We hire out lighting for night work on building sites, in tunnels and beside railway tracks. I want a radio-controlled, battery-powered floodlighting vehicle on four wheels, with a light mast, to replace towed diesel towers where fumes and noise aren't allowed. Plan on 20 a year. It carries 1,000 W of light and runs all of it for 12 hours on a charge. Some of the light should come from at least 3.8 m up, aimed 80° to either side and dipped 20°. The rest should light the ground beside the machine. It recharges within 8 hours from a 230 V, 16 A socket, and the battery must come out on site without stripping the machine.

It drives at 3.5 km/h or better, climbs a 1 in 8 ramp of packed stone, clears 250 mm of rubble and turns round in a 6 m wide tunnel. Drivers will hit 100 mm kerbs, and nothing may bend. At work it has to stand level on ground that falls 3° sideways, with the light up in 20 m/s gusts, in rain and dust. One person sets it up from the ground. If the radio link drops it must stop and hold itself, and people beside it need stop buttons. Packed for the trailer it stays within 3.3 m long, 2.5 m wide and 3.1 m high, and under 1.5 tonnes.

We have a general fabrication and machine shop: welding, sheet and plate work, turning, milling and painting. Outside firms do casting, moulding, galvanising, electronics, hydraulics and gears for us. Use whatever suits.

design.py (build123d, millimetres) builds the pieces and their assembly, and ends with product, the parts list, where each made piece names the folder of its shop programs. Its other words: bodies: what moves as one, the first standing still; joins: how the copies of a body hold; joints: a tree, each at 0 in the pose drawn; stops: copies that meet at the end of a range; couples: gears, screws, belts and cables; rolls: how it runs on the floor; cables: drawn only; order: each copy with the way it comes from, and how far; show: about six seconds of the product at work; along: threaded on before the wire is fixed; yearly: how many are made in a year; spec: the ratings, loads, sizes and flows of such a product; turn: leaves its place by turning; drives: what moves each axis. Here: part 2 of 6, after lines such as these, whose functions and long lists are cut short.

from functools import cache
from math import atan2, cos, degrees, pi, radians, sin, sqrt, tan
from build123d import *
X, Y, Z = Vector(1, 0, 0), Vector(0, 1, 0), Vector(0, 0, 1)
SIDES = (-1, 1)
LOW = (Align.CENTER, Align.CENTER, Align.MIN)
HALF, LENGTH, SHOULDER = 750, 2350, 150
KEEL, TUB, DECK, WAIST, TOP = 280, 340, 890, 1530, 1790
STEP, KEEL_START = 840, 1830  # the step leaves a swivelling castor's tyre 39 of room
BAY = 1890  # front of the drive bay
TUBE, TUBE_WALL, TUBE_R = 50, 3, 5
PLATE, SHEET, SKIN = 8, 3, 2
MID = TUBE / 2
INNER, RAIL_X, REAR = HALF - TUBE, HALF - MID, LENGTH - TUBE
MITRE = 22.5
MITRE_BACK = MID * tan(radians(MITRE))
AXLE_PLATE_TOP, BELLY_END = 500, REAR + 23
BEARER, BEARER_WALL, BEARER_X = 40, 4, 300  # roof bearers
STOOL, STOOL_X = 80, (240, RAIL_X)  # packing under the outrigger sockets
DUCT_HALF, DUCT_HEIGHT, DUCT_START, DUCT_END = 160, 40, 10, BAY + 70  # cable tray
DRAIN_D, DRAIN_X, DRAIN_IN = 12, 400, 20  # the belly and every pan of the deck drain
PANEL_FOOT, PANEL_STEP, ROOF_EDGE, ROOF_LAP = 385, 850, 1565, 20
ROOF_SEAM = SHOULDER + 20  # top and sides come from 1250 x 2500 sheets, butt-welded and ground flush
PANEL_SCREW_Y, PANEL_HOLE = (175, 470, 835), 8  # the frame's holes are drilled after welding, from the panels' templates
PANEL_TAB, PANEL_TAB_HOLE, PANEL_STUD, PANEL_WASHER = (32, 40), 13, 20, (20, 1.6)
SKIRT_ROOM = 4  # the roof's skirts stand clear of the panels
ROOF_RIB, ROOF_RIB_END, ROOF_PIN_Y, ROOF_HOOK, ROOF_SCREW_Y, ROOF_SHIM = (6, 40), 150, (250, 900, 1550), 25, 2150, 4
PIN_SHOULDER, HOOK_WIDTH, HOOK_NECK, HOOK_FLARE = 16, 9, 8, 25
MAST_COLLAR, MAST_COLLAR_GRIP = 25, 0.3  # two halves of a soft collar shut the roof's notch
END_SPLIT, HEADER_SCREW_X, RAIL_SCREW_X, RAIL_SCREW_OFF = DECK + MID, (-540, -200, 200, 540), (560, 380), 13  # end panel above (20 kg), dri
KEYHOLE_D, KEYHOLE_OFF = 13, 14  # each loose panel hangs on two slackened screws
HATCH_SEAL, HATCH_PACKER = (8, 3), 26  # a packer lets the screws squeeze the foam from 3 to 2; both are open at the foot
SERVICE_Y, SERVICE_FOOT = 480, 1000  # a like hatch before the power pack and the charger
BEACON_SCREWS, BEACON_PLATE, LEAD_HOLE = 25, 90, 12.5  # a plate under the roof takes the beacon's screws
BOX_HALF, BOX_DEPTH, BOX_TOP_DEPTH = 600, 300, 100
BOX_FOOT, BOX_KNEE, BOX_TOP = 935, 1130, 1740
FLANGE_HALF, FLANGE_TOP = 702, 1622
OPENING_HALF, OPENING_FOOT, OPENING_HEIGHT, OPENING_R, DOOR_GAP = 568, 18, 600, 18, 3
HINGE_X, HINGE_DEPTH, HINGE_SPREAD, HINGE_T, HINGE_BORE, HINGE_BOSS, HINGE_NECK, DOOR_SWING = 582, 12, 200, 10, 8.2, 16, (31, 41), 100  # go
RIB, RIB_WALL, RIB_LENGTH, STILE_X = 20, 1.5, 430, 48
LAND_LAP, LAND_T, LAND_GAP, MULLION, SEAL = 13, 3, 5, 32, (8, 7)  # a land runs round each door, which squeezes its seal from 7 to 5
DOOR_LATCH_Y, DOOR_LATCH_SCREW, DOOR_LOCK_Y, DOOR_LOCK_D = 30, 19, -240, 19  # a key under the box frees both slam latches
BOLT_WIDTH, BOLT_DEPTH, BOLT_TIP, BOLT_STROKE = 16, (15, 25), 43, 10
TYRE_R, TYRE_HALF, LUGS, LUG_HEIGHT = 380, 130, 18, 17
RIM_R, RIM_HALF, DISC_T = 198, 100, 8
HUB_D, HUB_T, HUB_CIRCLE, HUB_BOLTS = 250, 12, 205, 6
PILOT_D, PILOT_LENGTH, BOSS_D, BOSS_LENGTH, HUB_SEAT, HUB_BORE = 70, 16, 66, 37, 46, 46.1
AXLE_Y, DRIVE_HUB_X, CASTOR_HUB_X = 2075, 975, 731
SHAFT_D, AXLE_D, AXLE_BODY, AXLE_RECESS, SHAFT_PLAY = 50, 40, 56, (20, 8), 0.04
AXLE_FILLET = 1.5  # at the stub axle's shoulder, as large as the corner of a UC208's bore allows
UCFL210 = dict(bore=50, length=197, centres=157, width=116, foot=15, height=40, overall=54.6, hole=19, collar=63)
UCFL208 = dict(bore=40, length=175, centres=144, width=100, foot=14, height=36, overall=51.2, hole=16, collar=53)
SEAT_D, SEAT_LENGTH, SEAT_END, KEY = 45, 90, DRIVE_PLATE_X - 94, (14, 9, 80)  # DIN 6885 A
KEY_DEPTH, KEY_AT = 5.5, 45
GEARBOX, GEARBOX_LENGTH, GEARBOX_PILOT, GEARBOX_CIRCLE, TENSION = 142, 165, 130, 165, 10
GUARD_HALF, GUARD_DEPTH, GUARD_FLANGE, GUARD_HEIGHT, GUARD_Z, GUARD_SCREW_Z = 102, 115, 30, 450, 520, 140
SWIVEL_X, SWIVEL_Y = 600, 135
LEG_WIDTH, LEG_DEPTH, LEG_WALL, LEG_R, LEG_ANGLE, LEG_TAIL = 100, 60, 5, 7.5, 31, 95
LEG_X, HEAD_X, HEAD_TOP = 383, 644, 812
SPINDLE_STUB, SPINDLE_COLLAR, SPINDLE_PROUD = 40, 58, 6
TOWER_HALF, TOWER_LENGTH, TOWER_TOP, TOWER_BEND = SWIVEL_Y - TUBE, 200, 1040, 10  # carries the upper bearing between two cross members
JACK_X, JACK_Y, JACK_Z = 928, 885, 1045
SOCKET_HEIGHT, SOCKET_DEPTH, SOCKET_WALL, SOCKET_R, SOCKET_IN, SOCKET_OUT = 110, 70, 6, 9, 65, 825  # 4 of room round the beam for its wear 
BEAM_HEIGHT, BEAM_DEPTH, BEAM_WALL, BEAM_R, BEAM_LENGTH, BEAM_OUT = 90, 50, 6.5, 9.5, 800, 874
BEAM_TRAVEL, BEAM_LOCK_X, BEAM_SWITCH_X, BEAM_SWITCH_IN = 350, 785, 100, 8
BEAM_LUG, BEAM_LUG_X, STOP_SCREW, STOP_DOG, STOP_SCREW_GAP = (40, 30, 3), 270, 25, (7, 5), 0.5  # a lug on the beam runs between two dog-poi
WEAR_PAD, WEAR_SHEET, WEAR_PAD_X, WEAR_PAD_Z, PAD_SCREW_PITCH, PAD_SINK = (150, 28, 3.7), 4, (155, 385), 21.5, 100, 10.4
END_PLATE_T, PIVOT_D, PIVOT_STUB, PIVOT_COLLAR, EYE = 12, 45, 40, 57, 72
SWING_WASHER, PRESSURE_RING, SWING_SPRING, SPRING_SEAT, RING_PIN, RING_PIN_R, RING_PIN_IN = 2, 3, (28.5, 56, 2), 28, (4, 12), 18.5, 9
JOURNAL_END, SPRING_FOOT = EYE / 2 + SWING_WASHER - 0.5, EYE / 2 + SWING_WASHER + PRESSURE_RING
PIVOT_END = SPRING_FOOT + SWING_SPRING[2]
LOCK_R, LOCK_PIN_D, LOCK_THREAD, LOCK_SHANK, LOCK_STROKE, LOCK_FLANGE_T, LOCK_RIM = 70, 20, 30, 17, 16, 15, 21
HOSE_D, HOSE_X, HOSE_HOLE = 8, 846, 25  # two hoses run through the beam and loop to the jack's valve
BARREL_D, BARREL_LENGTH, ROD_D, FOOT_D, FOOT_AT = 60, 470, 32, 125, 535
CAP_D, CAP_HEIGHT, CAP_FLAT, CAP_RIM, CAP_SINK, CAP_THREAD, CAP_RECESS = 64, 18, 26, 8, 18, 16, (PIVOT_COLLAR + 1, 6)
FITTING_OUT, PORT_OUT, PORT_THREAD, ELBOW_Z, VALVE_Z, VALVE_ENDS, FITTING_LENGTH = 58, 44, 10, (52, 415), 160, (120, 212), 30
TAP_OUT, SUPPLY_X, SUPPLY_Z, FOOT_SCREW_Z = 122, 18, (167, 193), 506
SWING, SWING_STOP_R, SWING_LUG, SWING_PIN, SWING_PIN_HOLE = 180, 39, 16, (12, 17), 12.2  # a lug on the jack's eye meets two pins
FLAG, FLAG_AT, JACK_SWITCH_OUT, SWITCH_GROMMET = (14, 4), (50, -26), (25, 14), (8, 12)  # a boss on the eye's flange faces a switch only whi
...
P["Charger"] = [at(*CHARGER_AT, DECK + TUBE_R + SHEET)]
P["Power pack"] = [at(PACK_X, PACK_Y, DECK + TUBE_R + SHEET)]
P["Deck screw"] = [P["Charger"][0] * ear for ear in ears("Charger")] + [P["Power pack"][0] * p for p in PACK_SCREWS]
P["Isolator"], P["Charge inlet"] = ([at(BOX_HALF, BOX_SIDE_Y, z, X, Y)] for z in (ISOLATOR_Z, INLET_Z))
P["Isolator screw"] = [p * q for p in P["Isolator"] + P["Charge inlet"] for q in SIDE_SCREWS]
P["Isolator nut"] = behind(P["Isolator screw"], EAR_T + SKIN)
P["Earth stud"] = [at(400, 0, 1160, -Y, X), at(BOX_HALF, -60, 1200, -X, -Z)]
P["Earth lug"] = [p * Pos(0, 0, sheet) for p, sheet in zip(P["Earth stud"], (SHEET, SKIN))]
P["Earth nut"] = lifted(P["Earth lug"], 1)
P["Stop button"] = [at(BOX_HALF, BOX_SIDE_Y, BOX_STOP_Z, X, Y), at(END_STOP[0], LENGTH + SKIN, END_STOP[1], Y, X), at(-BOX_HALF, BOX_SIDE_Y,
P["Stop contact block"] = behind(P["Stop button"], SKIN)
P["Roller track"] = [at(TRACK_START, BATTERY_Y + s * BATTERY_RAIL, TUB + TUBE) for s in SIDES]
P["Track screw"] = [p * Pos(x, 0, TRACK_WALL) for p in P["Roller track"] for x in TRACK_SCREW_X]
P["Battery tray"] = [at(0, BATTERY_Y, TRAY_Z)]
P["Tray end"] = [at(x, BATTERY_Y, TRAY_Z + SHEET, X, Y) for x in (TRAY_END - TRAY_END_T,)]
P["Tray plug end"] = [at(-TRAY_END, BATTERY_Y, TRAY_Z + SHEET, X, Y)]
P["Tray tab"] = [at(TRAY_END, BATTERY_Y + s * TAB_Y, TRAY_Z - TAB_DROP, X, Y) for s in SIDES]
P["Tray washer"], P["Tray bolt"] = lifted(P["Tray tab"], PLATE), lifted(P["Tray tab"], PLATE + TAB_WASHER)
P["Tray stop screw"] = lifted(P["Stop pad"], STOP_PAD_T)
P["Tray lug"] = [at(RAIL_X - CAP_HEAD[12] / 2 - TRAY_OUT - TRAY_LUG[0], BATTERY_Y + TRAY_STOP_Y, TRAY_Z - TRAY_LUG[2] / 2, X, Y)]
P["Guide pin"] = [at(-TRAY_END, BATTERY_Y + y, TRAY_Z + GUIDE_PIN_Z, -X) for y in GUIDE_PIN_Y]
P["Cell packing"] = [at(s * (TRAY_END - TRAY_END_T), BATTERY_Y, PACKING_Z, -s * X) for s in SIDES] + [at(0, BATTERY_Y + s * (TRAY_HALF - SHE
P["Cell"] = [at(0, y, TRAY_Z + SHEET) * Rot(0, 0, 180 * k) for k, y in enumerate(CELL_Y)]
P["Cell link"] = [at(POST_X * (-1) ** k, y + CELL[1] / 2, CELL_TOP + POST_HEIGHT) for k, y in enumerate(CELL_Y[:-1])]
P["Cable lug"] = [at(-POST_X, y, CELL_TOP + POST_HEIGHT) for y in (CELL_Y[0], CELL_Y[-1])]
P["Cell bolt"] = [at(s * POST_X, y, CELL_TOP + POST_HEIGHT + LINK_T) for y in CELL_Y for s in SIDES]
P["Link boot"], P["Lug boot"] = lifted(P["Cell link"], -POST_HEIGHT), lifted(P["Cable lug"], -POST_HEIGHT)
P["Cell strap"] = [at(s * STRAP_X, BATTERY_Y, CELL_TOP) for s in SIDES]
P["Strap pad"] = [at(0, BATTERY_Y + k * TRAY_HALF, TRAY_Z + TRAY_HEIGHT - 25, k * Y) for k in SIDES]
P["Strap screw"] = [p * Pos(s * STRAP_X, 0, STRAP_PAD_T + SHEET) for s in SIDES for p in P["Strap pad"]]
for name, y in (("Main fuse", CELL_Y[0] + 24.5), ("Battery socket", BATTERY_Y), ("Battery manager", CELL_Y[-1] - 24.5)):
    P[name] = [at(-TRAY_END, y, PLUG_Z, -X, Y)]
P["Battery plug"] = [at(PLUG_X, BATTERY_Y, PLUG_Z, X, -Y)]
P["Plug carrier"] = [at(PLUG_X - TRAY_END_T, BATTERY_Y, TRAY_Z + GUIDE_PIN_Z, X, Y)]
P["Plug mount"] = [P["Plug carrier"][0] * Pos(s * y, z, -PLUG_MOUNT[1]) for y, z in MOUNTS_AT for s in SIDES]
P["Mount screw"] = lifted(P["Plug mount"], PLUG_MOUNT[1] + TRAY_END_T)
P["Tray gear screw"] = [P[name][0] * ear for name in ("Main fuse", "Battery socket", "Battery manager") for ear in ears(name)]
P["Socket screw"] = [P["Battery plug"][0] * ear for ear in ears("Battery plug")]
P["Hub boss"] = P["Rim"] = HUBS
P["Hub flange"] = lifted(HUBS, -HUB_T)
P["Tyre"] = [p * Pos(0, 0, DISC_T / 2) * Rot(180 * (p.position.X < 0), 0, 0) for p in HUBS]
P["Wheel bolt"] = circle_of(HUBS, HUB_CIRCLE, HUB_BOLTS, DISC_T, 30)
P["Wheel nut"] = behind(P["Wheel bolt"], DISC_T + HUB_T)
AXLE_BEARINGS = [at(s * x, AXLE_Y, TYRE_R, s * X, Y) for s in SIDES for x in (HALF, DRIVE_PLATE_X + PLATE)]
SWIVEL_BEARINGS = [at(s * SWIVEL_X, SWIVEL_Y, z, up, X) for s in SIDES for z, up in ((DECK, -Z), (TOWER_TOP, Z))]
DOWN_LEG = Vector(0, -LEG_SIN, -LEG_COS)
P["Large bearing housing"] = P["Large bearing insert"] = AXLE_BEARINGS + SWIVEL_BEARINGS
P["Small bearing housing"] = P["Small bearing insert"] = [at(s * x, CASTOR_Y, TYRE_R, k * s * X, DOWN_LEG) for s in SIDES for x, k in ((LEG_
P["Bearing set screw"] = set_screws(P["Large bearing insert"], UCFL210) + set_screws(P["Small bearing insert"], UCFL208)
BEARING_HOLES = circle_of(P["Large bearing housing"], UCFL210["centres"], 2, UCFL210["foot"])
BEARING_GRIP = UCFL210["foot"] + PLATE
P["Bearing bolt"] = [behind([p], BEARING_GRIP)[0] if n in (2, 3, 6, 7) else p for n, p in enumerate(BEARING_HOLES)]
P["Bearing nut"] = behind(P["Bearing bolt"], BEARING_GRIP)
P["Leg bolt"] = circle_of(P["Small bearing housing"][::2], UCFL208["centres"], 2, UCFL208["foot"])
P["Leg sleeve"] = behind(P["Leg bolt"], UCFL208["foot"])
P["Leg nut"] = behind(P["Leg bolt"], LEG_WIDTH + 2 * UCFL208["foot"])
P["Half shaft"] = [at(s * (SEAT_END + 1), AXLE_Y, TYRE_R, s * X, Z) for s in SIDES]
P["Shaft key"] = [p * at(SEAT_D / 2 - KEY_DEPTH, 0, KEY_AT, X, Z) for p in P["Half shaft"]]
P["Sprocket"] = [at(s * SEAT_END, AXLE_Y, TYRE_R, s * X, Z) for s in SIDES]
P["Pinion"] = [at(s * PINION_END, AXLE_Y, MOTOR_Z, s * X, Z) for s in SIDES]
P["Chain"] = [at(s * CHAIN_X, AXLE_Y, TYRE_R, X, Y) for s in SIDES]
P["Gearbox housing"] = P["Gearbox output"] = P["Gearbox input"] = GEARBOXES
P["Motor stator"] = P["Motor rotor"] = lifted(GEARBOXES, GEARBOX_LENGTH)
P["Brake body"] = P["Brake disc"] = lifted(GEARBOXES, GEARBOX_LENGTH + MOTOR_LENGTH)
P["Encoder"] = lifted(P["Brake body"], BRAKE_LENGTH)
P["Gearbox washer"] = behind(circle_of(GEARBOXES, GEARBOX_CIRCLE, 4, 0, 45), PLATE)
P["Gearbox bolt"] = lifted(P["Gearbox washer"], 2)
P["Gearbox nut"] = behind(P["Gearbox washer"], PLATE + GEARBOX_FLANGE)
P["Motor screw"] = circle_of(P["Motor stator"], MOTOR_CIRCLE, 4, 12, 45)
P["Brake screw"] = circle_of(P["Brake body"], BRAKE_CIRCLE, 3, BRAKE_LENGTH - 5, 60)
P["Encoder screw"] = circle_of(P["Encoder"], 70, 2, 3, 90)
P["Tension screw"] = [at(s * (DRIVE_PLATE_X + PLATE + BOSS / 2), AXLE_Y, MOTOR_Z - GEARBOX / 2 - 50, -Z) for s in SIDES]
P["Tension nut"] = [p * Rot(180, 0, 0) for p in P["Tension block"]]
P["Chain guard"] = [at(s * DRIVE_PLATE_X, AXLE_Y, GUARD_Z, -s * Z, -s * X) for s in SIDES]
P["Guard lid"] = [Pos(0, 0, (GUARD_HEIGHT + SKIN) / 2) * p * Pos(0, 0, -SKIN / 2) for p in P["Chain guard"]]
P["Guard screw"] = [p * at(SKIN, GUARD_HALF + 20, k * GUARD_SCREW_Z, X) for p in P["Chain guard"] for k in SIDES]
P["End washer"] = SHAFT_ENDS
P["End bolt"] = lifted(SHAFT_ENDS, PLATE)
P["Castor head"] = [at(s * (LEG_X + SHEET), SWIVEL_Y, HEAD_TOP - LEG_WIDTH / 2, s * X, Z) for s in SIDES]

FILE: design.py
P["Castor leg"] = [at(s * (LEG_X + LEG_WIDTH / 2), HEAD_FRONT, LEG_START, DOWN_LEG, Vector(0, LEG_COS, -LEG_SIN)) for s in SIDES]
LEG_NOTCH = P["Castor leg"][1].inverse() * at(LEG_X + LEG_WIDTH / 2, HEAD_FRONT, HEAD_FOOT, X, Y)
HEAD_LENGTH = HEAD_X - LEG_X - 2 * SHEET
P["Leg cap"] = [q for head, leg in zip(P["Castor head"], P["Castor leg"]) for q in (head * Pos(0, 0, -SHEET), head * Pos(0, 0, HEAD_LENGTH), leg * Pos(0, 0, LEG_TO_AXLE + LEG_TAIL) * Rot(0, 0, 90))]
P["Leg gusset"] = [at(s * (LEG_X + LEG_R + PLATE / 2) - PLATE / 2, 0, 0, X, Y) for s in SIDES]
P["Spindle"] = [at(s * SWIVEL_X, SWIVEL_Y, HEAD_FOOT - SPINDLE_PROUD) for s in SIDES]
P["Stub axle"] = [at(s * STUB_AXLE_START, CASTOR_Y, TYRE_R, s * X) for s in SIDES]

# Outriggers and jacks
P["Beam"] = [at(s * (BEAM_OUT - BEAM_LENGTH), JACK_Y, JACK_Z, s * X, Y) for s in SIDES]
P["Beam end plate"] = [at(s * (BEAM_OUT + END_PLATE_T / 2) - END_PLATE_T / 2, JACK_Y, JACK_Z, X, Y) for s in SIDES]
P["Beam lug"] = [at(s * BEAM_LUG_X, JACK_Y + BEAM_DEPTH / 2, JACK_Z, Y) for s in SIDES]
LUG_REACH = (BEAM_LUG[0] + STOP_DOG[0]) / 2
P["Beam stop nut"] = [at(s * (BEAM_LUG_X + x), JACK_Y + SOCKET_DEPTH / 2, JACK_Z, Y) for s in SIDES for x in (-LUG_REACH, BEAM_TRAVEL + LUG_REACH)]
P["Beam stop screw"] = lifted(P["Beam stop nut"], STOP_SCREW + STOP_SCREW_GAP - (SOCKET_DEPTH - BEAM_DEPTH) / 2)
WEAR_PADS = [Rot(0, 0, a) * at(BEAM_DEPTH / 2, k * WEAR_PAD_Z, 0, X, Z) for a in (0, 180) for k in SIDES] + [at(0, k * BEAM_HEIGHT / 2, 0, k * Y, Z) for k in SIDES]
PAD_SEATS = [Pos(0, 0, x - BEAM_OUT + BEAM_LENGTH) * q for x in WEAR_PAD_X for q in WEAR_PADS]
PAD_SCREWS = [Pos(k * PAD_SCREW_PITCH / 2, 0, WEAR_PAD[2]) for k in SIDES]
PAD_HOLES = lifted([p * q for p in PAD_SEATS for q in PAD_SCREWS], -WEAR_PAD[2])
P["Wear pad"] = [p * q for p in P["Beam"] for q in PAD_SEATS]
P["Pad screw"] = lifted([p * q for p in P["Wear pad"] for q in PAD_SCREWS], (COUNTERSUNK_HEAD * 4 - PAD_SINK) / 2)
P["Beam switch"] = [at(s * BEAM_SWITCH_X, JACK_Y + SOCKET_DEPTH / 2, JACK_Z, Y) for s in SIDES]
P["Hose grommet"] = [at(s * HOSE_X, JACK_Y, JACK_Z + BEAM_HEIGHT / 2) for s in SIDES]
P["Lock body"] = P["Lock pin"] = [at(s * BEAM_OUT, JACK_Y + LOCK_R, JACK_Z, -s * X, Z) for s in SIDES]
P["Jack switch"] = [at(s * BEAM_OUT, JACK_Y + FLAG_AT[0], JACK_Z + FLAG_AT[1], -s * X, -Y) for s in SIDES]
P["Switch grommet"] = [at(s * (BEAM_OUT - JACK_SWITCH_OUT[0]), JACK_Y + BEAM_DEPTH / 2, JACK_Z + FLAG_AT[1], Y) for s in SIDES]
P["Jack pivot"] = [at(s * JACK_X, JACK_Y, JACK_Z, s * X, Y) for s in SIDES]
P["Swing washer"] = [p * Pos(0, 0, z) for p in P["Jack pivot"] for z in (-EYE / 2 - SWING_WASHER, EYE / 2)]
P["Pressure ring"], P["Swing spring"] = lifted(P["Jack pivot"], SPRING_FOOT - PRESSURE_RING), lifted(P["Jack pivot"], SPRING_FOOT)
P["Ring pin"] = [p * Pos(RING_PIN_R, 0, JOURNAL_END - RING_PIN_IN) for p in P["Jack pivot"]]
P["Pivot cap"] = lifted(P["Jack pivot"], PIVOT_END - CAP_RECESS[1])
P["Pivot cap screw"] = lifted(P["Pivot cap"], CAP_HEIGHT)
P["Swing stop pin"] = [at(s * BEAM_OUT, JACK_Y - (SWING_LUG + SWING_PIN[0]) / 2, JACK_Z + k * SWING_STOP_R, s * X) for s in SIDES for k in SIDES]
JACKS = [at(s * JACK_X, JACK_Y, JACK_Z, Z, -s * X) for s in SIDES]
for name in ("Jack barrel", "Jack stage", "Jack rod", "Jack foot", "Jack valve", "Jack tap lever"):
    P[name] = JACKS
P["Jack elbow"] = [j * Pos(0, -FITTING_OUT, z) * Rot(0, turn, 0) for j in JACKS for z, turn in zip(ELBOW_Z, (0, 180))]
P["Jack union"] = [j * at(0, -FITTING_OUT, z, up, X) for j in JACKS for z, up in zip(VALVE_ENDS, (-Z, Z))]
SUPPLY_PORTS = [at(SUPPLY_X, -TAP_OUT, z, X) for z in SUPPLY_Z]
P["Supply union"] = [j * p for j in JACKS for p in SUPPLY_PORTS]
FOOT_SCREW = at(0, -ROD_D / 2 - 8, FOOT_SCREW_Z, -Y)
P["Foot screw"] = [j * FOOT_SCREW for j in JACKS]

# Mast
MAST_AXIS, OUTER_AXIS = at(0, MAST_Y, 0), at(0, OUTER_Y, 0)
P["Mast tube"], P["Mast slider"] = lifted([OUTER_AXIS], MAST_FOOT), lifted([MAST_AXIS], SLIDER_FOOT)
P["Mast foot"] = lifted(P["Mast tube"], -PLATE)
P["Mast lug"] = [at(0, OUTER_Y + MAST / 2, DECK + MID + (PAD_HEIGHT + STOP_BOSS[1]) / 2, Y)]
REEL_Z = TUB + PLATE + EAR_T + REEL_D / 2
P["Cable reel"] = [at(0, MAST_Y - REEL_OFF, REEL_Z)]
P["Reel screw"] = [P["Cable reel"][0] * Pos(i * REEL_SCREWS[0], j * REEL_SCREWS[1], -REEL_D / 2) for i in SIDES for j in SIDES]
P["Mast clamp"] = [at(0, OUTER_Y, p.position.Z - CLAMP_HEIGHT / 2) for p in P["Mast pad"]]
P["Mast clamp bolt"] = [p * Pos(s * CLAMP_BOLT_X, 0, PAD_T + 1 + CLAMP_T) for p in P["Mast pad"] for s in SIDES]
P["Mast shoe"], P["Mouth bush"] = lifted([MAST_AXIS], SLIDER_FOOT), lifted([OUTER_AXIS], MAST_TOP)
P["Shoe screw"] = [at(s * MID, MAST_Y + SHOE_SCREW[0], SLIDER_FOOT + SHOE_SCREW[1], s * X) for s in SIDES]
P["Bush screw"] = [at(MAST / 2, OUTER_Y, MAST_TOP - 16, X), at(-12, OUTER_Y + MAST / 2, MAST_TOP - 16, Y)]
P["Stop boss"] = [at(0, OUTER_Y + MAST / 2, SLIDER_FOOT + LIFT + 5, Y)]
P["Mast stop screw"] = [P["Stop boss"][0] * Pos(s * STOP_SCREW_X, 0, STOP_BOSS[2]) for s in SIDES]
P["Cable gland"] = [at(0, MAST_Y, SLIDER_FOOT - SHOE_HEIGHT, -Z)]  # takes the reel's pull
P["Rope ferrule"] = [at(0, MAST_Y + MID, SLIDER_FOOT - SHOE_HEIGHT, -Z)]
P["Mast switch"] = [at(0, OUTER_Y - MAST / 2, SLIDER_FOOT + 60, -Y)]
P["Winch cheek"], P["Brake cheek"] = [at(-MAST / 2 - CHEEK_T, 0, 0, X, Y)], [at(MAST / 2, 0, 0, X, Y)]
P["Pulley"] = P["Pulley pin"] = [at(0, PULLEY_Y, PULLEY_Z, X, Y)]
P["Pulley spacer"] = lifted(P["Pulley"], PULLEY_WIDTH / 2 + 0.3)
P["Pulley hood"] = [at(0, OUTER_Y + MAST / 2, PULLEY_Z + PULLEY_RIM + KEEPER_GAP)]
P["Rope keeper"] = [P["Pulley"][0] * Rot(0, 0, a) * Pos(PULLEY_RIM + KEEPER_GAP + KEEPER_PIN[0] / 2, 0, -KEEPER_PIN[1] / 2) for a in KEEPER_ANGLES]
P["Pulley washer"] = lifted(P["Pulley"], MAST / 2 + CHEEK_T)
P["Pulley nut"] = lifted(P["Pulley washer"], 2)
P["Pulley bolt"] = behind(P["Pulley washer"], MAST + 2 * CHEEK_T)
P["Winch brake"] = P["Winch drum"] = [at(MAST / 2 + CHEEK_T, CRANK_Y, CRANK_Z, X, Y)]
P["Winch screw"] = [P["Winch brake"][0] * Rot(0, 0, a) * Pos(41, 0, 6) for a in (0, 90, 180)]
P["Winch nut"] = behind(P["Winch screw"], 6 + CHEEK_T)
P["Crank"] = [at(0, CRANK_Y, CRANK_Z)]
P["Crank pin"] = [at(CRANK_START + 11, CRANK_Y - 11, CRANK_Z, Y)]
P["Grip spindle"] = P["Crank grip"] = [at(CRANK_END, CRANK_Y, CRANK_Z - CRANK_ARM, X)]

# Index plungers: left beam, right beam, mast
P["Plunger boss"] = [at(s * BEAM_LOCK_X, JACK_Y + SOCKET_DEPTH / 2, JACK_Z, Y) for s in SIDES]
P["Latch boss"] = [at(LATCH_X, OUTER_Y + MAST / 2, LATCH_Z, Y)]
P["Plunger body"] = P["Plunger pin"] = lifted(P["Plunger boss"], SOCKET_BOSS_T) + lifted(P["Latch boss"], BOSS_T)

# Head
P["Turn housing"] = lifted([MAST_AXIS], SLIDER_TOP)
P["Housing screw"] = [at(MID, MAST_Y + k * HOUSING_SCREW[0], SLIDER_TOP + HOUSING_SCREW[1], X) for k in SIDES]
P["Clamp boss"] = [at(0, MAST_Y + MID, TURN_CLAMP_Z, Y)]
P["Turn clamp screw"] = [at(0, MAST_Y + SPIGOT_GROOVE_D / 2 + 30, TURN_CLAMP_Z, Y)]
P["Spigot"] = P["Knuckle block"] = lifted([MAST_AXIS], KNUCKLE_FOOT)
P["Spigot grommet"] = lifted(P["Spigot"], SPIGOT_TOP)
P["Turn stop pin"] = [at(0, MAST_Y - STOP_R, KNUCKLE_FOOT - STOP_PIN_OUT)]
P["Quadrant"] = [at(x, MAST_Y, TILT_Z, X, Y) for x in (-KNUCKLE_WIDTH / 2 - QUADRANT_T, KNUCKLE_WIDTH / 2)]
TILT_AXES = [at(0, MAST_Y, z, X) for z in (TILT_Z, TILT_Z + SLOT_R)]
P["Crush tube"] = lifted(TILT_AXES, -MID)
P["Friction washer"] = [q for p in TILT_AXES for q in (p * Pos(0, 0, MID), behind([p], MID)[0])]
P["Tilt washer"] = lifted(P["Friction washer"], KNUCKLE_WIDTH / 2 - MID + QUADRANT_T)
P["Tilt bolt"], P["Tilt nut"] = lifted(P["Tilt washer"][::2], 3), lifted(P["Tilt washer"][1::2], 3)
P["Lamp post"] = lifted([MAST_AXIS], TILT_Z - MID)
P["Lamp rail"] = [across(LAMP_RAIL_Y, z, LAMP_RAIL / 2) for z in LAMP_RAIL_Z]
P["Side guard"] = [at(x, LAMP_RAIL_Y - MID, HEAD_HEIGHT, X, Y) for x in (-LAMP_RAIL / 2 - SHEET, LAMP_RAIL / 2)]
P["Post cap"] = lifted([MAST_AXIS], HEAD_HEIGHT)
P["Stirrup"] = [at(s * LAMP_X, LAMP_RAIL_Y, z - MID) for z in LAMP_RAIL_Z for s in SIDES]
P["Stirrup bolt"] = [p * at(k * LAMP_BOLT_GAP / 2, 0, -SHEET, -Z) for p in P["Stirrup"] for k in SIDES]
P["Stirrup nut"] = behind(P["Stirrup bolt"], SHEET + TUBE)
P["Rail sleeve"] = behind(P["Stirrup bolt"], SHEET)
P["Lamp"] = P["Lamp lens"] = [p * at(0, LAMP_AHEAD, -LAMP_DROP, Y, -X) for p in P["Stirrup"]]
P["Lamp washer"] = [p * at(k * (LAMP / 2 + 2 + SHEET), LAMP_AHEAD, -LAMP_DROP, k * X) for p in P["Stirrup"] for k in SIDES]
P["Lamp screw"] = lifted(P["Lamp washer"], 1.6)
P["Junction box"] = [at(0, LAMP_RAIL_Y + MID, LAMP_RAIL_Z[0], Y, -X)]
P["Junction screw"] = [P["Junction box"][0] * Pos(k * 38, 0, EAR_T) for k in SIDES]

# Blind rivet nuts, by the copy in whose thin wall they are set
M5_NUTS = {"Front bulkhead-1": lifted(P["Switchgear screw"], -EAR_T), "Lamp rail-1": lifted(P["Junction screw"], -EAR_T)}
M6_NUTS = {"Front bulkhead-1": lifted(P["Box screw"], -SKIN), "Deck-1": lifted(P["Deck screw"], -EAR_T), "Rear header-1": lifted(HEADER_SCREWS, -SKIN), "Right panel-1": lifted(P["Hatch screw"][6:], -2 * SKIN)}
for n, s in enumerate(SIDES, 1):
    M6_NUTS |= {
        f"Deck rail-{n}": lifted(DECK_SCREWS[s] + P["Ground pad"][n - 1:n], -SKIN),
        f"Step post-{n}": lifted(STEP_SCREWS[s], -SKIN),
        f"Rear post-{n}": lifted(POST_SCREWS[s], -SKIN),
        f"Rear rail-{n}": lifted(RAIL_SCREWS[n - 1], -SKIN),
        f"Hatch post-{n}": lifted(P["Hatch screw"][3 * n - 3:3 * n], -3 * SKIN),
        f"Battery rail-{n}": lifted(P["Track screw"][3 * n - 3:3 * n], -TRACK_WALL),
    }
P["Small rivet nut"], P["Rivet nut"] = sum(M5_NUTS.values(), []), sum(M6_NUTS.values(), [])


# ---------------------------------------------------------------- sketches and features that several pieces use

def outline(*corners):
    """A closed outline through (x, y), or (x, y, radius) where the corner is round."""
    with BuildSketch() as sketch:
        Polygon(*[c[:2] for c in corners], align=None)
        for c in corners:
            if len(c) > 2:
                fillet(sketch.vertices().sort_by_distance((*c[:2], 0))[0], c[2])
    return sketch.sketch


def rectangle(width, height, radius=0):
    with BuildSketch() as sketch:
        RectangleRounded(width, height, radius) if radius else Rectangle(width, height)
    return sketch.sketch


def hexagon(flats):
    with BuildSketch() as sketch:
        RegularPolygon(flats / 2, 6, major_radius=False)
    return sketch.sketch


def slot(length, width):
    with BuildSketch() as sketch:
        SlotCenterToCenter(length, width)
    return sketch.sketch


def folded(points, thickness, radius):
    """The section of a folded sheet: one face follows the points, and the metal lies to their left."""
    points = [Vector(*p) for p in points]
    ways = [(b - a).normalized() for a, b in zip(points, points[1:])]
    near, far = [], []
    for p, a, b in zip(points, ways[:1] + ways, ways + ways[-1:]):
        turn, q = a.cross(b).Z, p + Z.cross(a + b) * thickness / (1 + a.dot(b))
        radii = [(), ()] if abs(turn) < 1e-6 else [(radius + thickness,), (radius,)][::1 if turn > 0 else -1]
        near.append((p.X, p.Y, *radii[0]))
        far.append((q.X, q.Y, *radii[1]))
    return outline(*near, *far[::-1])

def hoop_outline(foot, inset):
    """The body's cross-section, with its shoulders."""
    half, top, cut = HALF - inset, TOP - inset, SHOULDER - inset * (1 - tan(radians(MITRE)))
    return outline((-half, foot, 5), (half, foot, 5), (half, top - cut), (half - cut, top), (cut - half, top), (-half, top - cut))


def flat(sketch, thickness, z=0):
    """A sketch raised along z."""
    extrude(Pos(0, 0, z) * sketch, thickness, dir=Z)


def hollow_section(length, width=TUBE, height=TUBE, wall=TUBE_WALL, radius=TUBE_R, start=0, end=0):
    """Box section along z, its ends mitred toward x by so many degrees."""
    spare = width if start or end else 0
    extrude(Pos(0, 0, -spare) * (rectangle(width, height, radius) - rectangle(width - 2 * wall, height - 2 * wall, radius - wall)), length + 2 * spare, dir=Z)
    if spare:
        split(bisect_by=Plane((0, 0, 0), z_dir=(-tan(radians(start)), 0, 1)), keep=Keep.TOP)
        split(bisect_by=Plane((0, 0, length), z_dir=(-tan(radians(end)), 0, 1)), keep=Keep.BOTTOM)


def turned(*profile, mode=Mode.ADD):
    """A profile of (radius, z), revolved about z."""
    revolve(Plane.XZ * outline(*profile), Axis.Z, mode=mode)


def round_bar(d, start, end, places=(Pos(),), mode=Mode.ADD):
    with Locations(*[p * Pos(0, 0, min(start, end)) for p in places]):
        Cylinder(d / 2, abs(end - start), align=LOW, mode=mode)


def block(x, y, z, mode=Mode.ADD):
    """A box between two values each of x, y and z."""
    with Locations((sum(x) / 2, sum(y) / 2, sum(z) / 2)):
        Box(*[abs(b - a) for a, b in (x, y, z)], mode=mode)


def holes(places, d, depth, piece=None, copy=0):
    """Holes that reach 'depth' down from each place. With a piece's name the places are the product's, else the piece's own."""
    home = P[piece][copy].inverse() if piece else Pos()
    round_bar(d, 0, -depth, [home * p for p in places], Mode.SUBTRACT)


def tube(d, wall, length):
    round_bar(d, 0, length)
    round_bar(d - 2 * wall, 0, length, mode=Mode.SUBTRACT)


def rivet_holes(piece):
    for d, nuts in ((5, M5_NUTS), (6, M6_NUTS)):
        if piece + "-1" in nuts:
            holes(nuts[piece + "-1"], *RIVET_NUT[d], piece)


def window(place, sketch, depth):
    extrude(place * sketch, depth, both=True, mode=Mode.SUBTRACT)


def keyholes(places, piece, angle=-90):
    """Slots for the screws at these places; toward the angle each ends in a hole that passes the head."""
    for p in places:
        at_screw = Pos(*list((P[piece][0].inverse() * p).position)[:2]) * Rot(0, 0, angle)
        window(at_screw * Pos(KEYHOLE_OFF / 2, 0), slot(KEYHOLE_OFF, PANEL_HOLE), SKIN)
        round_bar(KEYHOLE_D, 0, SKIN, [at_screw * Pos(KEYHOLE_OFF, 0)], Mode.SUBTRACT)


def seam_groove(size, cutter, start, end):
    """Passes the weld seam inside a tube's -y wall."""
    round_bar(cutter, start, end, [Pos(0, SEAM_GROOVE - (size + cutter) / 2)], Mode.SUBTRACT)


def drill_point(place, d, depth):
    """A blind hole that ends in the drill's cone."""
    holes([place], d, depth)
    with Locations(place * Pos(0, 0, -depth) * Rot(180, 0, 0)):
        Cone(d / 2, 0, d / 2 / tan(radians(59)), align=LOW, mode=Mode.SUBTRACT)


def flange_outline(unit, more=0):
    """The oval foot of a two-bolt flange bearing."""
    big, small, reach = unit["width"] / 2 + more, (unit["length"] - unit["centres"]) / 2 + more, unit["centres"] / 2
    c = (big - small) / reach
    s = sqrt(1 - c * c)
    with BuildSketch() as sketch:
        Circle(big)
        with Locations((-reach, 0), (reach, 0)):
            Circle(small)
        for k in SIDES:
            Polygon(*[(k * x, k * y) for x, y in ((big * c, -big * s), (reach + small * c, -small * s), (reach + small * c, small * s), (big * c, big * s))], align=None)
    return sketch.sketch


# ---------------------------------------------------------------- chassis

def make_belly():
    with BuildPart() as part:
        section = folded([(BELLY_END - SHEET, TUB), (BELLY_END - SHEET, KEEL + SHEET), (KEEL_START, KEEL + SHEET), (STEP + TUBE, TUB), (STEP + 10, TUB)], SHEET, SHEET)
        extrude(Plane.YZ * section, HALF - PLATE, both=True)
        holes([at(k * DRAIN_X, AXLE_Y + 150, TUB) for k in (-1, 0, 1)], DRAIN_D, TUB)
    return part.part


def make_axle_plate():
    with BuildPart() as part:
        nose = STEP + 115
        flat(outline((nose, TUB), (nose, TUB - PLATE), (KEEL_START, KEEL), (BELLY_END, KEEL), (BELLY_END, TUB), (REAR, TUB), (REAR, AXLE_PLATE_TOP), (BAY + TUBE, AXLE_PLATE_TOP), (BAY + TUBE, TUB)), PLATE)
        holes(AXLE_BEARINGS[:1], SHAFT_D + 10, PLATE, "Axle plate")
        holes(BEARING_HOLES[:2], CLEAR[16], BEARING_GRIP, "Axle plate")
    return part.part


def make_drive_plate():
    """Carries the inner bearing, and the gearbox in slots that tension the chain"""
    with BuildPart() as part:
        flat(outline((BAY + TUBE, TUB - TUBE), (REAR, TUB - TUBE), (REAR, DECK + TUBE), (BAY + TUBE, DECK + TUBE)), PLATE)
        holes(AXLE_BEARINGS[1:2], SHAFT_D + 10, PLATE, "Drive plate")
        holes(BEARING_HOLES[2:4], CLEAR[16], BEARING_GRIP, "Drive plate")
        holes(P["Guard screw"][:2], 6, SKIN + PLATE, "Drive plate")
        window(Pos(AXLE_Y, MOTOR_Z) * Rot(0, 0, 90), slot(TENSION, GEARBOX_PILOT + 0.5), PLATE)
        for p in circle_of([Pos(AXLE_Y, MOTOR_Z)], GEARBOX_CIRCLE, 4, 0, 45):
            window(Pos(p.position) * Rot(0, 0, 90), slot(TENSION, CLEAR[10]), PLATE)
        window(Pos((BAY + TUBE + REAR) / 2, DECK - 50), rectangle(260, 110, 30), PLATE)
    return part.part


def make_chain_screen():
    """The fixed wall of the chain's case"""
    with BuildPart() as part:
        flat(rectangle(GUARD_DEPTH + SKIN, GUARD_HEIGHT + 2 * SKIN), SHEET)
    return part.part


def make_tension_block():
    with BuildPart() as part:
        flat(rectangle(BOSS, BOSS), BOSS_T)
        holes([Pos(0, 0, BOSS_T)], 10, BOSS_T)
    return part.part


def make_belly_member():
    with BuildPart() as part:
        hollow_section(2 * (HALF - PLATE))
    return part.part


def make_cross_member():
    with BuildPart() as part:
        hollow_section(2 * INNER)
    return part.part


def make_rear_rail():
    with BuildPart() as part:
        hollow_section(2 * INNER)
        rivet_holes("Rear rail")
    return part.part


def make_battery_rail():
    with BuildPart() as part:
        hollow_section(2 * INNER)
        rivet_holes("Battery rail")
    return part.part


def make_sill():
    with BuildPart() as part:
        hollow_section(BAY - STEP)
    return part.part


def make_deck_rail():
    with BuildPart() as part:
        hollow_section(REAR - TUBE)
        rivet_holes("Deck rail")
    return part.part


def make_waist_rail():
    with BuildPart() as part:
        hollow_section(REAR - TUBE)
    return part.part


def make_front_post():
    with BuildPart() as part:
        hollow_section(TOP - SHOULDER - MITRE_BACK - DECK, end=MITRE)
    return part.part


def make_rear_post():
    with BuildPart() as part:
        hollow_section(TOP - SHOULDER - MITRE_BACK - TUB, end=MITRE)
        rivet_holes("Rear post")
        holes(P["Light bar foot"][:4], CLEAR[10], SKIN + TUBE, "Rear post")
    return part.part


def make_step_post():
    with BuildPart() as part:
        hollow_section(DECK - TUB)
        rivet_holes("Step post")
    return part.part


def make_bay_post():
    with BuildPart() as part:
        hollow_section(DECK - TUB - TUBE)
    return part.part


def make_hatch_post():
    with BuildPart() as part:
        hollow_section(DECK - TUB - TUBE)
        rivet_holes("Hatch post")
    return part.part


def make_waist_post():
    with BuildPart() as part:
        hollow_section(WAIST - JACK_Z - SOCKET_HEIGHT / 2)
    return part.part


def make_shoulder():
    with BuildPart() as part:
        hollow_section(SHOULDER * sqrt(2) - 2 * MITRE_BACK, start=-MITRE, end=MITRE)
    return part.part


def make_front_header():
    with BuildPart() as part:
        hollow_section(2 * (HALF - SHOULDER - MITRE_BACK), start=-MITRE, end=MITRE)
    return part.part


def make_rear_header():
    with BuildPart() as part:
        hollow_section(2 * (HALF - SHOULDER - MITRE_BACK), start=-MITRE, end=MITRE)
        rivet_holes("Rear header")
    return part.part


def make_roof_bearer():
    with BuildPart() as part:
        flat(outline((0, 0), (BEARER, 0), (BEARER, BEARER_WALL), (BEARER_WALL, BEARER_WALL), (BEARER_WALL, BEARER), (0, BEARER)), REAR - TUBE)
        holes(P["Roof screw"][:1], PANEL_HOLE, BEARER_WALL, "Roof bearer")
        holes(P["Roof pin"][:3], 6, PIN_SHOULDER + BEARER_WALL, "Roof bearer")
    return part.part


def make_stool():
    with BuildPart() as part:
        hollow_section(STOOL)
    return part.part


def make_swivel_plate():
    with BuildPart() as part:
        flat(rectangle(2 * INNER, 2 * (SWIVEL_Y - TUBE)), PLATE)
        holes(SWIVEL_BEARINGS[::2], SHAFT_D + 10, PLATE, "Swivel plate")
        holes(BEARING_HOLES[8:10] + BEARING_HOLES[12:14], CLEAR[16], BEARING_GRIP, "Swivel plate")
        holes([Pos(s * x, TOWER_HALF - DRAIN_IN - PLATE, PLATE) for s in SIDES for x in (DRAIN_X, INNER - DRAIN_IN)], DRAIN_D, PLATE)
    return part.part


def make_swivel_tower():
    with BuildPart() as part:
        height = TOWER_TOP - DECK - PLATE
        section = folded([(TOWER_HALF, 0), (TOWER_HALF, height), (-TOWER_HALF, height), (-TOWER_HALF, 0)], PLATE, TOWER_BEND)
        extrude(Plane.YZ * section, TOWER_LENGTH / 2, both=True)
        holes(SWIVEL_BEARINGS[1:2], SHAFT_D + 10, PLATE, "Swivel tower")
        holes(BEARING_HOLES[10:12], CLEAR[16], BEARING_GRIP, "Swivel tower")
    return part.part


def make_tower_web():
    with BuildPart() as part:
        half, height = TOWER_HALF - PLATE, TOWER_TOP - DECK - 2 * PLATE
        flat(outline((-half, 0), (half, 0), (half, height, TOWER_BEND + 1), (-half, height, TOWER_BEND + 1)), PLATE)
    return part.part


def make_deck():
    with BuildPart() as part:
        flat(Pos(0, (2 * SWIVEL_Y + STEP - SHEET) / 2) * rectangle(2 * INNER, STEP - SHEET - 2 * SWIVEL_Y), SHEET)
        rivet_holes("Deck")
        holes([Pos(k * (INNER - DRAIN_IN), y, SHEET) for k in (-1, 0, 1) for y in (2 * SWIVEL_Y + DRAIN_IN, STEP - DRAIN_IN)], DRAIN_D, SHEET)
    return part.part


def make_step_bulkhead():
    """It is also the web under the cross member that the outriggers bear on."""
    with BuildPart() as part:
        half, top = HALF - TUBE_R, DECK + TUBE - TUBE_R
        flat(outline((-half, TUB), (half, TUB), (half, DECK), (INNER, DECK), (INNER, top), (-INNER, top), (-INNER, DECK), (-half, DECK)), SHEET)
    return part.part


def make_front_bulkhead():
    with BuildPart() as part:
        flat(hoop_outline(DECK + 2, 2), SHEET)
        rivet_holes("Front bulkhead")
        holes(P["Earth lug"][:1], 6, SHEET, "Front bulkhead")
        holes(P["Grommet"], 25, SHEET, "Front bulkhead")
        window(Pos(0, WINDOW_Z), rectangle(*WINDOW, 10), SHEET)
    return part.part


def make_cable_tray():
    with BuildPart() as part:
        section = folded([(-DUCT_HALF, DUCT_HEIGHT), (-DUCT_HALF, 0), (DUCT_HALF, 0), (DUCT_HALF, DUCT_HEIGHT)], SKIN, SKIN)
        extrude(Plane.XZ * section, DUCT_END - DUCT_START, dir=Y)
        with BuildSketch():  # slots for cable ties
            with Locations((0, (DUCT_END - DUCT_START) / 2)), GridLocations(125, 420, 3, 5):
                SlotCenterToCenter(20, 8)
        extrude(amount=SKIN, mode=Mode.SUBTRACT)
    return part.part


def make_mast_pad():
    with BuildPart() as part:
        flat(rectangle(2 * CLAMP_HALF, PAD_HEIGHT, 4), PAD_T)
        holes(P["Mast clamp bolt"][:2], 12, 30, "Mast pad")
    return part.part

def make_reel_shelf():
    """It spans from the belly member to the rear rail, is open under the mast, and lets the sprockets' hubs slide off."""
    with BuildPart() as part:
        x, start, end = SHELF_WIDTH / 2, BAY + MID - MAST_Y, REAR - MAST_Y
        flat(outline((-x, start, 10), (x, start, 10), (x, end), (-x, end)), PLATE)
        window(Pos(0, end - 15 - SHELF_WINDOW[1] / 2), rectangle(*SHELF_WINDOW, 15), PLATE)
        for s in SIDES:
            window(Pos(s * x, AXLE_Y - MAST_Y), rectangle(2 * SHELF_NOTCH[0], SHELF_NOTCH[1], 10), PLATE)
        holes(P["Reel screw"], 6, EAR_T + PLATE, "Reel shelf")
    return part.part


def make_panel_tab():
    with BuildPart() as part:
        x, y = PANEL_TAB[0] / 2, PANEL_TAB[1] / 2
        flat(outline((x, -y), (x, y), (-x, y, 8), (-x, -y, 8)), PLATE)
        holes([Pos(0, 0, PLATE)], PANEL_TAB_HOLE, PLATE)
    return part.part


# ---------------------------------------------------------------- panels

def side_panel(s):
    """The features that both side panels have."""
    name = "Left panel" if s < 0 else "Right panel"
    top = ROOF_EDGE + ROOF_LAP
    flat(outline((0, DECK), (PANEL_STEP, DECK), (PANEL_STEP, PANEL_FOOT), (LENGTH, PANEL_FOOT), (LENGTH, top), (0, top)), SKIN)
    window(Pos(AXLE_Y, TYRE_R), flange_outline(UCFL210, 3), SKIN)
    window(Pos(JACK_Y, JACK_Z), rectangle(SOCKET_DEPTH + 6, SOCKET_HEIGHT + 8, 4), SKIN)
    window(Pos(JACK_Y + SOCKET_DEPTH / 2, JACK_Z), rectangle(2 * SOCKET_BOSS_T + 6, BOSS + 6, 4), SKIN)  # passes the plunger's boss
    holes(PANEL_SCREWS[s] + [P["Ground pad"][s > 0]], PANEL_HOLE, SKIN, name)
    holes([p for p in P["Panel tab"] if s * p.position.X > 0], 6, SKIN, name)
    holes(P["Light bar foot"][:4] if s < 0 else P["Light bar foot"][4:], CLEAR[12], SKIN, name)


def make_left_panel():
    with BuildPart() as part:
        side_panel(-1)
    return part.part


def make_right_panel():
    with BuildPart() as part:
        side_panel(1)
        width, height = HATCHWAY
        window(Pos(BATTERY_Y, PANEL_FOOT), rectangle(width, 2 * height, 10), SKIN)
        window(Pos(SERVICE_Y, SERVICE_FOOT + height / 2 + 10), rectangle(width, height - 20, 10), SKIN)
        holes(P["Hatch screw"][:6], PANEL_HOLE, 3 * SKIN, "Right panel")
        rivet_holes("Right panel")
    return part.part


def hatch_plate():
    """What the hatch and its packer share."""
    flat(Pos(0, HATCH[1] / 2) * rectangle(*HATCH, 12), SKIN)
    holes(HATCH_SIDE_SCREWS + HATCH_TOP_SCREWS, PANEL_HOLE, SKIN)
    keyholes(P["Hatch screw"][2:6:3], "Hatch")


def make_hatch():
    with BuildPart() as part:
        hatch_plate()
        holes(P["Handle screw"][8:10], CLEAR[6], SKIN, "Hatch")
    return part.part


def make_hatch_packer():
    with BuildPart() as part:
        hatch_plate()
        window(Pos(), rectangle(HATCH[0] - 2 * HATCH_PACKER, 2 * (HATCH[1] - HATCH_PACKER), 22), SKIN)
    return part.part


def make_end_panel():
    """Upper panel of the mast end, with vents"""
    with BuildPart() as part:
        flat(hoop_outline(END_SPLIT + 1, 0), SKIN)
        holes(P["End panel screw"][:2] + HEADER_SCREWS[1:3], PANEL_HOLE, SKIN, "End panel")
        keyholes(HEADER_SCREWS[::3], "End panel")
        holes(P["Handle screw"][4:8], CLEAR[6], SKIN, "End panel")
        holes(P["Stop button"][1:2], 22.5, SKIN, "End panel")
        with BuildSketch():
            with Locations((0, WAIST)), GridLocations(800, 25, 2, 6):
                SlotCenterToCenter(240, 6)
        extrude(amount=SKIN, mode=Mode.SUBTRACT)
    return part.part


def make_drive_cover():
    """Opens on the chains, the reel and the brakes' hand releases; it slides sideways off its two upper screws"""
    with BuildPart() as part:
        flat(Pos(0, (TUB + END_SPLIT - 1) / 2) * rectangle(2 * HALF, END_SPLIT - 1 - TUB, 5), SKIN)
        holes(RAIL_SCREWS[0], PANEL_HOLE, SKIN, "Drive cover")
        keyholes(RAIL_SCREWS[1][:2], "Drive cover", 0)
        holes(P["Handle screw"][:4], CLEAR[6], SKIN, "Drive cover")
    return part.part


def make_roof():
    with BuildPart() as part:
        flat(Pos(0, LENGTH / 2) * rectangle(2 * (HALF - ROOF_SEAM), LENGTH), SKIN)
        notch = LENGTH - OUTER_Y + MAST / 2 + SKIRT_ROOM
        window(Pos(0, LENGTH), rectangle(MAST + 2 * SKIRT_ROOM, 2 * notch, 5), SKIN)
        holes(P["Beacon screw"], CLEAR[6], SHEET + SKIN, "Roof")
        holes(P["Beacon base"] + P["Antenna"], LEAD_HOLE, SKIN, "Roof")
    return part.part


def make_beacon_plate():
    with BuildPart() as part:
        flat(rectangle(BEACON_PLATE, BEACON_PLATE, 8), SHEET)
        holes(P["Beacon screw"], CLEAR[6], SHEET, "Beacon plate")
        holes([Pos(0, 0, SHEET)], LEAD_HOLE, SHEET)
    return part.part


def make_roof_rib():
    half, mouth = HOOK_WIDTH / 2, HOOK_WIDTH / 2 + (ROOF_RIB[1] - HOOK_NECK) * tan(radians(HOOK_FLARE))
    with BuildPart() as part:
        flat(rectangle(*ROOF_RIB), LENGTH - 2 * ROOF_RIB_END)
        holes(P["Roof screw"][:1], 6, BEARER_WALL + ROOF_SHIM + ROOF_RIB[0], "Roof rib")
        for p in P["Roof pin"][:3]:
            hook = P["Roof rib"][0].inverse() * at(*p.position, X, -UNHOOK)
            window(hook * Pos(HOOK_NECK / 2, 0), slot(HOOK_NECK, HOOK_WIDTH), PIN_SHOULDER)
            window(hook, outline((HOOK_NECK, -half), (ROOF_RIB[1], -mouth), (ROOF_RIB[1], mouth), (HOOK_NECK, half)), PIN_SHOULDER)
    return part.part


def make_mast_collar():
    with BuildPart() as part:
        reach, end = MAST / 2 + MAST_COLLAR, LENGTH - OUTER_Y
        flat(outline((0, -reach), (reach, -reach, 10), (reach, end), (0, end)), SKIN, -SKIN / 2)
        window(Pos(), rectangle(MAST - 2 * MAST_COLLAR_GRIP, MAST - 2 * MAST_COLLAR_GRIP, TUBE_R), SKIN)
    return part.part


def make_roof_side():
    with BuildPart() as part:
        half, drop = HALF + SKIN + SKIRT_ROOM, SHOULDER + SKIRT_ROOM  # its skirt laps over the side panel
        section = folded([(HALF - ROOF_SEAM, 0), (half - drop, 0), (half, -drop), (half, ROOF_EDGE - TOP)], SKIN, 2 * SKIN)
        extrude(Plane.XZ * section, LENGTH / 2, both=True)
    return part.part


# ---------------------------------------------------------------- end box

BOX_PROFILE = [(0, BOX_TOP), (-BOX_TOP_DEPTH, BOX_TOP), (-BOX_DEPTH, BOX_KNEE), (-BOX_DEPTH, BOX_FOOT), (0, BOX_FOOT)]


def make_box_wrapper():
    with BuildPart() as part:
        extrude(Plane.YZ * folded(BOX_PROFILE, SKIN, SKIN), BOX_HALF - SKIN, both=True)
        window(P["Box wrapper"][0].inverse() * DOORWAY, rectangle(2 * OPENING_HALF, OPENING_HEIGHT, OPENING_R), SKIN + 1)
        holes([at(s * 500, -250, BOX_FOOT + SKIN) for s in SIDES], 8, SKIN)  # drains
        holes(P["Door lock"], DOOR_LOCK_D + 0.5, SKIN, "Box wrapper")
    return part.part


def box_side():
    """The right side of the end box, with the flange that is screwed to the bulkhead."""
    bend = 2 * SKIN
    flange_start = FLANGE_TOP + FLANGE_HALF - BOX_HALF - SKIN
    section = folded([(BOX_HALF, -BOX_DEPTH), (BOX_HALF, -SKIN), (FLANGE_HALF, -SKIN)], SKIN, SKIN)
    flat(section, BOX_TOP - BOX_FOOT, BOX_FOOT)
    side = outline((-bend, BOX_TOP), *[(*p, bend) for p in BOX_PROFILE[1:4]], (0, BOX_FOOT), (0, flange_start), (-bend, flange_start))
    extrude(Plane.YZ * side, HALF, dir=X, mode=Mode.INTERSECT)
    flange = outline((0, BOX_FOOT), (FLANGE_HALF, BOX_FOOT, 8), (FLANGE_HALF, FLANGE_TOP, 8), (BOX_HALF + SKIN, flange_start), (BOX_HALF + SKIN, BOX_TOP), (0, BOX_TOP))
    extrude(Plane.XZ * flange, BOX_DEPTH, dir=-Y, mode=Mode.INTERSECT)
    holes(P["Box screw"][2:], PANEL_HOLE, SKIN, "Right box side")
    holes(P["Stop button"][:1], 22.5, SKIN, "Right box side")


def make_left_box_side():
    with BuildPart() as part:
        box_side()
        mirror(about=Plane.YZ, mode=Mode.REPLACE)
    return part.part


def make_right_box_side():
    with BuildPart() as part:
        box_side()
        holes(P["Isolator"] + P["Charge inlet"], 58, SKIN, "Right box side")
        holes(P["Isolator screw"], CLEAR[5], 10, "Right box side")
        holes(P["Earth lug"][1:], 6, SKIN, "Right box side")
    return part.part


def make_door():
    with BuildPart() as part:
        edge, half, corner = OPENING_HALF - DOOR_GAP, OPENING_HEIGHT / 2 - DOOR_GAP, OPENING_R - DOOR_GAP
        flat(outline((1, -half, 2), (edge, -half, corner), (edge, half, corner), (1, half, 2)), SKIN)
    return part.part


def make_door_rib():
    with BuildPart() as part:
        hollow_section(RIB_LENGTH, RIB, RIB, RIB_WALL, 2 * RIB_WALL)
    return part.part


def make_hinge_arm():
    """A gooseneck round the land and its seal; its straight leg stops the door against the back of the land."""
    door, leg, pad, reach = HINGE_DEPTH - SKIN, 9, 55, 60
    back, shut = HINGE_DEPTH + LAND_BACK - leg, Rot(0, 0, DOOR_SWING)
    with BuildPart() as part:
        with BuildSketch():
            Circle(HINGE_NECK[1])
            Circle(HINGE_NECK[0], mode=Mode.SUBTRACT)
            tip = [(shut * Pos(x, back)).position for x in (-reach, 0)]
            Polygon((0, door), (-reach, door), (-reach, -reach), *[(p.X, p.Y) for p in tip], align=None, mode=Mode.INTERSECT)
            with Locations(shut * Pos(0, back)):
                Rectangle(HINGE_NECK[0] + 5, leg, align=(Align.MAX, Align.MIN))
            Circle(HINGE_BOSS / 2)
            with Locations((-HINGE_NECK[0] - 3, door)):
                Rectangle(pad, leg, align=(Align.MAX, Align.MAX))
            Circle(HINGE_BORE / 2, mode=Mode.SUBTRACT)
        extrude(amount=HINGE_T)
    return part.part


def make_hinge_lug():
    with BuildPart() as part:
        side, face = BOX_HALF - SKIN - HINGE_X, HINGE_DEPTH - SKIN
        flat(outline((-HINGE_BOSS / 2, face), (-HINGE_BOSS / 2, -10, 6), (side, -44), (side, face)), HINGE_T)
        holes([Pos(0, 0, HINGE_T)], 6, HINGE_T)
    return part.part

def make_door_land():
    """A frame round both doors, with a mullion. Rain that passes a door's edge runs down it outside the seal."""
    with BuildPart() as part:
        flat(rectangle(*LAND, 3), LAND_T)
        for s in SIDES:
            window(Pos(s * DOOR_WINDOW_X, 0), rectangle(*DOOR_WINDOW, SEAL[0]), LAND_T)
        holes(P["Latch screw"], 4, EAR_T + LAND_T, "Door land")
    return part.part


def make_land_packer():
    with BuildPart() as part:
        flat(rectangle(LAND_GAP, LAND_GAP), LAND[0])
    return part.part


def make_side_packer():
    with BuildPart() as part:
        flat(rectangle(LAND_GAP, LAND_GAP), OPENING_HEIGHT)
    return part.part


def make_door_keeper():
    with BuildPart() as part:
        half, edge, height = BOLT_WIDTH / 2 + 10, LAND_BACK + SKIN - BOLT_DEPTH[1] - 0.2, 12
        flat(outline((-half, 0), (-half, edge - 7, 4), (half, edge - 7, 4), (half, 0)), SHEET)
        window(Pos(0, edge + height / 2), rectangle(BOLT_WIDTH + 6, height, 1.5), SHEET)
    return part.part


# ---------------------------------------------------------------- shafts, hubs and castors

SHAFT_CHAMFER, END_CORE, END_THREAD, END_DRILLED = 1, 10.2, 22, 28  # M12 in the ends of shafts and spindles


def tapped_end(place):
    drill_point(place, END_CORE, END_DRILLED)
    holes([place], 12, END_THREAD)


def half_shaft_profile():
    c, hub = SHAFT_CHAMFER, HALF_SHAFT_LENGTH - PILOT_LENGTH - BOSS_LENGTH + SHAFT_INSET
    seat, shaft, end = (SEAT_D - SHAFT_PLAY) / 2, (SHAFT_D - SHAFT_PLAY) / 2, (HUB_SEAT - SHAFT_PLAY) / 2
    return [(seat - c, 0), (seat, c), (seat, SEAT_LENGTH - 1), (shaft - c, SEAT_LENGTH - 1), (shaft, SEAT_LENGTH - 1 + c), (shaft, hub), (end, hub), (end, HALF_SHAFT_LENGTH - c), (end - c, HALF_SHAFT_LENGTH)]


def make_half_shaft():
    with BuildPart() as part:
        turned((0, 0), *half_shaft_profile(), (0, HALF_SHAFT_LENGTH))
        tapped_end(Rot(180, 0, 0))
        extrude(at(SEAT_D / 2 - KEY_DEPTH, 0, KEY_AT, X, Z) * slot(KEY[2] - KEY[0], KEY[0]), KEY[1], dir=X, mode=Mode.SUBTRACT)
    return part.part


def stub_axle_profile():
    c, r, middle, end = SHAFT_CHAMFER, (AXLE_D - SHAFT_PLAY) / 2, AXLE_BODY / 2, (HUB_SEAT - SHAFT_PLAY) / 2
    bearings, hub = LEG_WIDTH + 2 * UCFL208["overall"], STUB_AXLE_LENGTH - PILOT_LENGTH - BOSS_LENGTH + SHAFT_INSET
    return [(r - c, 0), (r, c), (r, bearings, AXLE_FILLET), (middle - c, bearings), (middle, bearings + c), (middle, hub - c), (middle - c, hub), (end, hub), (end, STUB_AXLE_LENGTH - c), (end - c, STUB_AXLE_LENGTH)]


def make_stub_axle():
    with BuildPart() as part:
        turned((0, 0), *stub_axle_profile(), (0, STUB_AXLE_LENGTH))
        drill_point(Rot(180, 0, 0), *AXLE_RECESS)
    return part.part


def spindle_profile():
    c, foot = SHAFT_CHAMFER, HEAD_FOOT - SPINDLE_PROUD
    stub, collar, shaft = SPINDLE_STUB / 2 - 0.1, SPINDLE_COLLAR / 2, (SHAFT_D - SHAFT_PLAY) / 2
    under, over, top = HEAD_TOP - foot, SPINDLE_SHOULDER - foot, SPINDLE_TOP - foot
    return [(stub - c, 0), (stub, c), (stub, under), (collar, under), (collar, over), (shaft, over), (shaft, top - c), (shaft - c, top)]


def make_spindle():
    with BuildPart() as part:
        profile = spindle_profile()
        turned((0, 0), *profile, (0, profile[-1][1]))
        tapped_end(Pos(0, 0, profile[-1][1]))
    return part.part


def hub_boss_profile():
    c, boss, pilot = SHAFT_CHAMFER, BOSS_D / 2, PILOT_D / 2 - 0.1
    return [(boss - c, -BOSS_LENGTH), (boss, c - BOSS_LENGTH), (boss, 0), (pilot, 0), (pilot, PILOT_LENGTH - c), (pilot - c, PILOT_LENGTH)]


def make_hub_boss():
    with BuildPart() as part:
        turned((HUB_BORE / 2, -BOSS_LENGTH), *hub_boss_profile(), (HUB_BORE / 2, PILOT_LENGTH))
    return part.part


def make_hub_flange():
    with BuildPart() as part:
        round_bar(HUB_D, 0, HUB_T)
        holes([Pos(0, 0, HUB_T)], BOSS_D + 0.4, HUB_T)
        holes(P["Wheel bolt"][:HUB_BOLTS], 17, DISC_T + HUB_T, "Hub flange")
    return part.part


def make_end_washer():
    with BuildPart() as part:
        round_bar(60, 0, PLATE)
        holes([Pos(0, 0, PLATE)], CLEAR[12], PLATE)
    return part.part
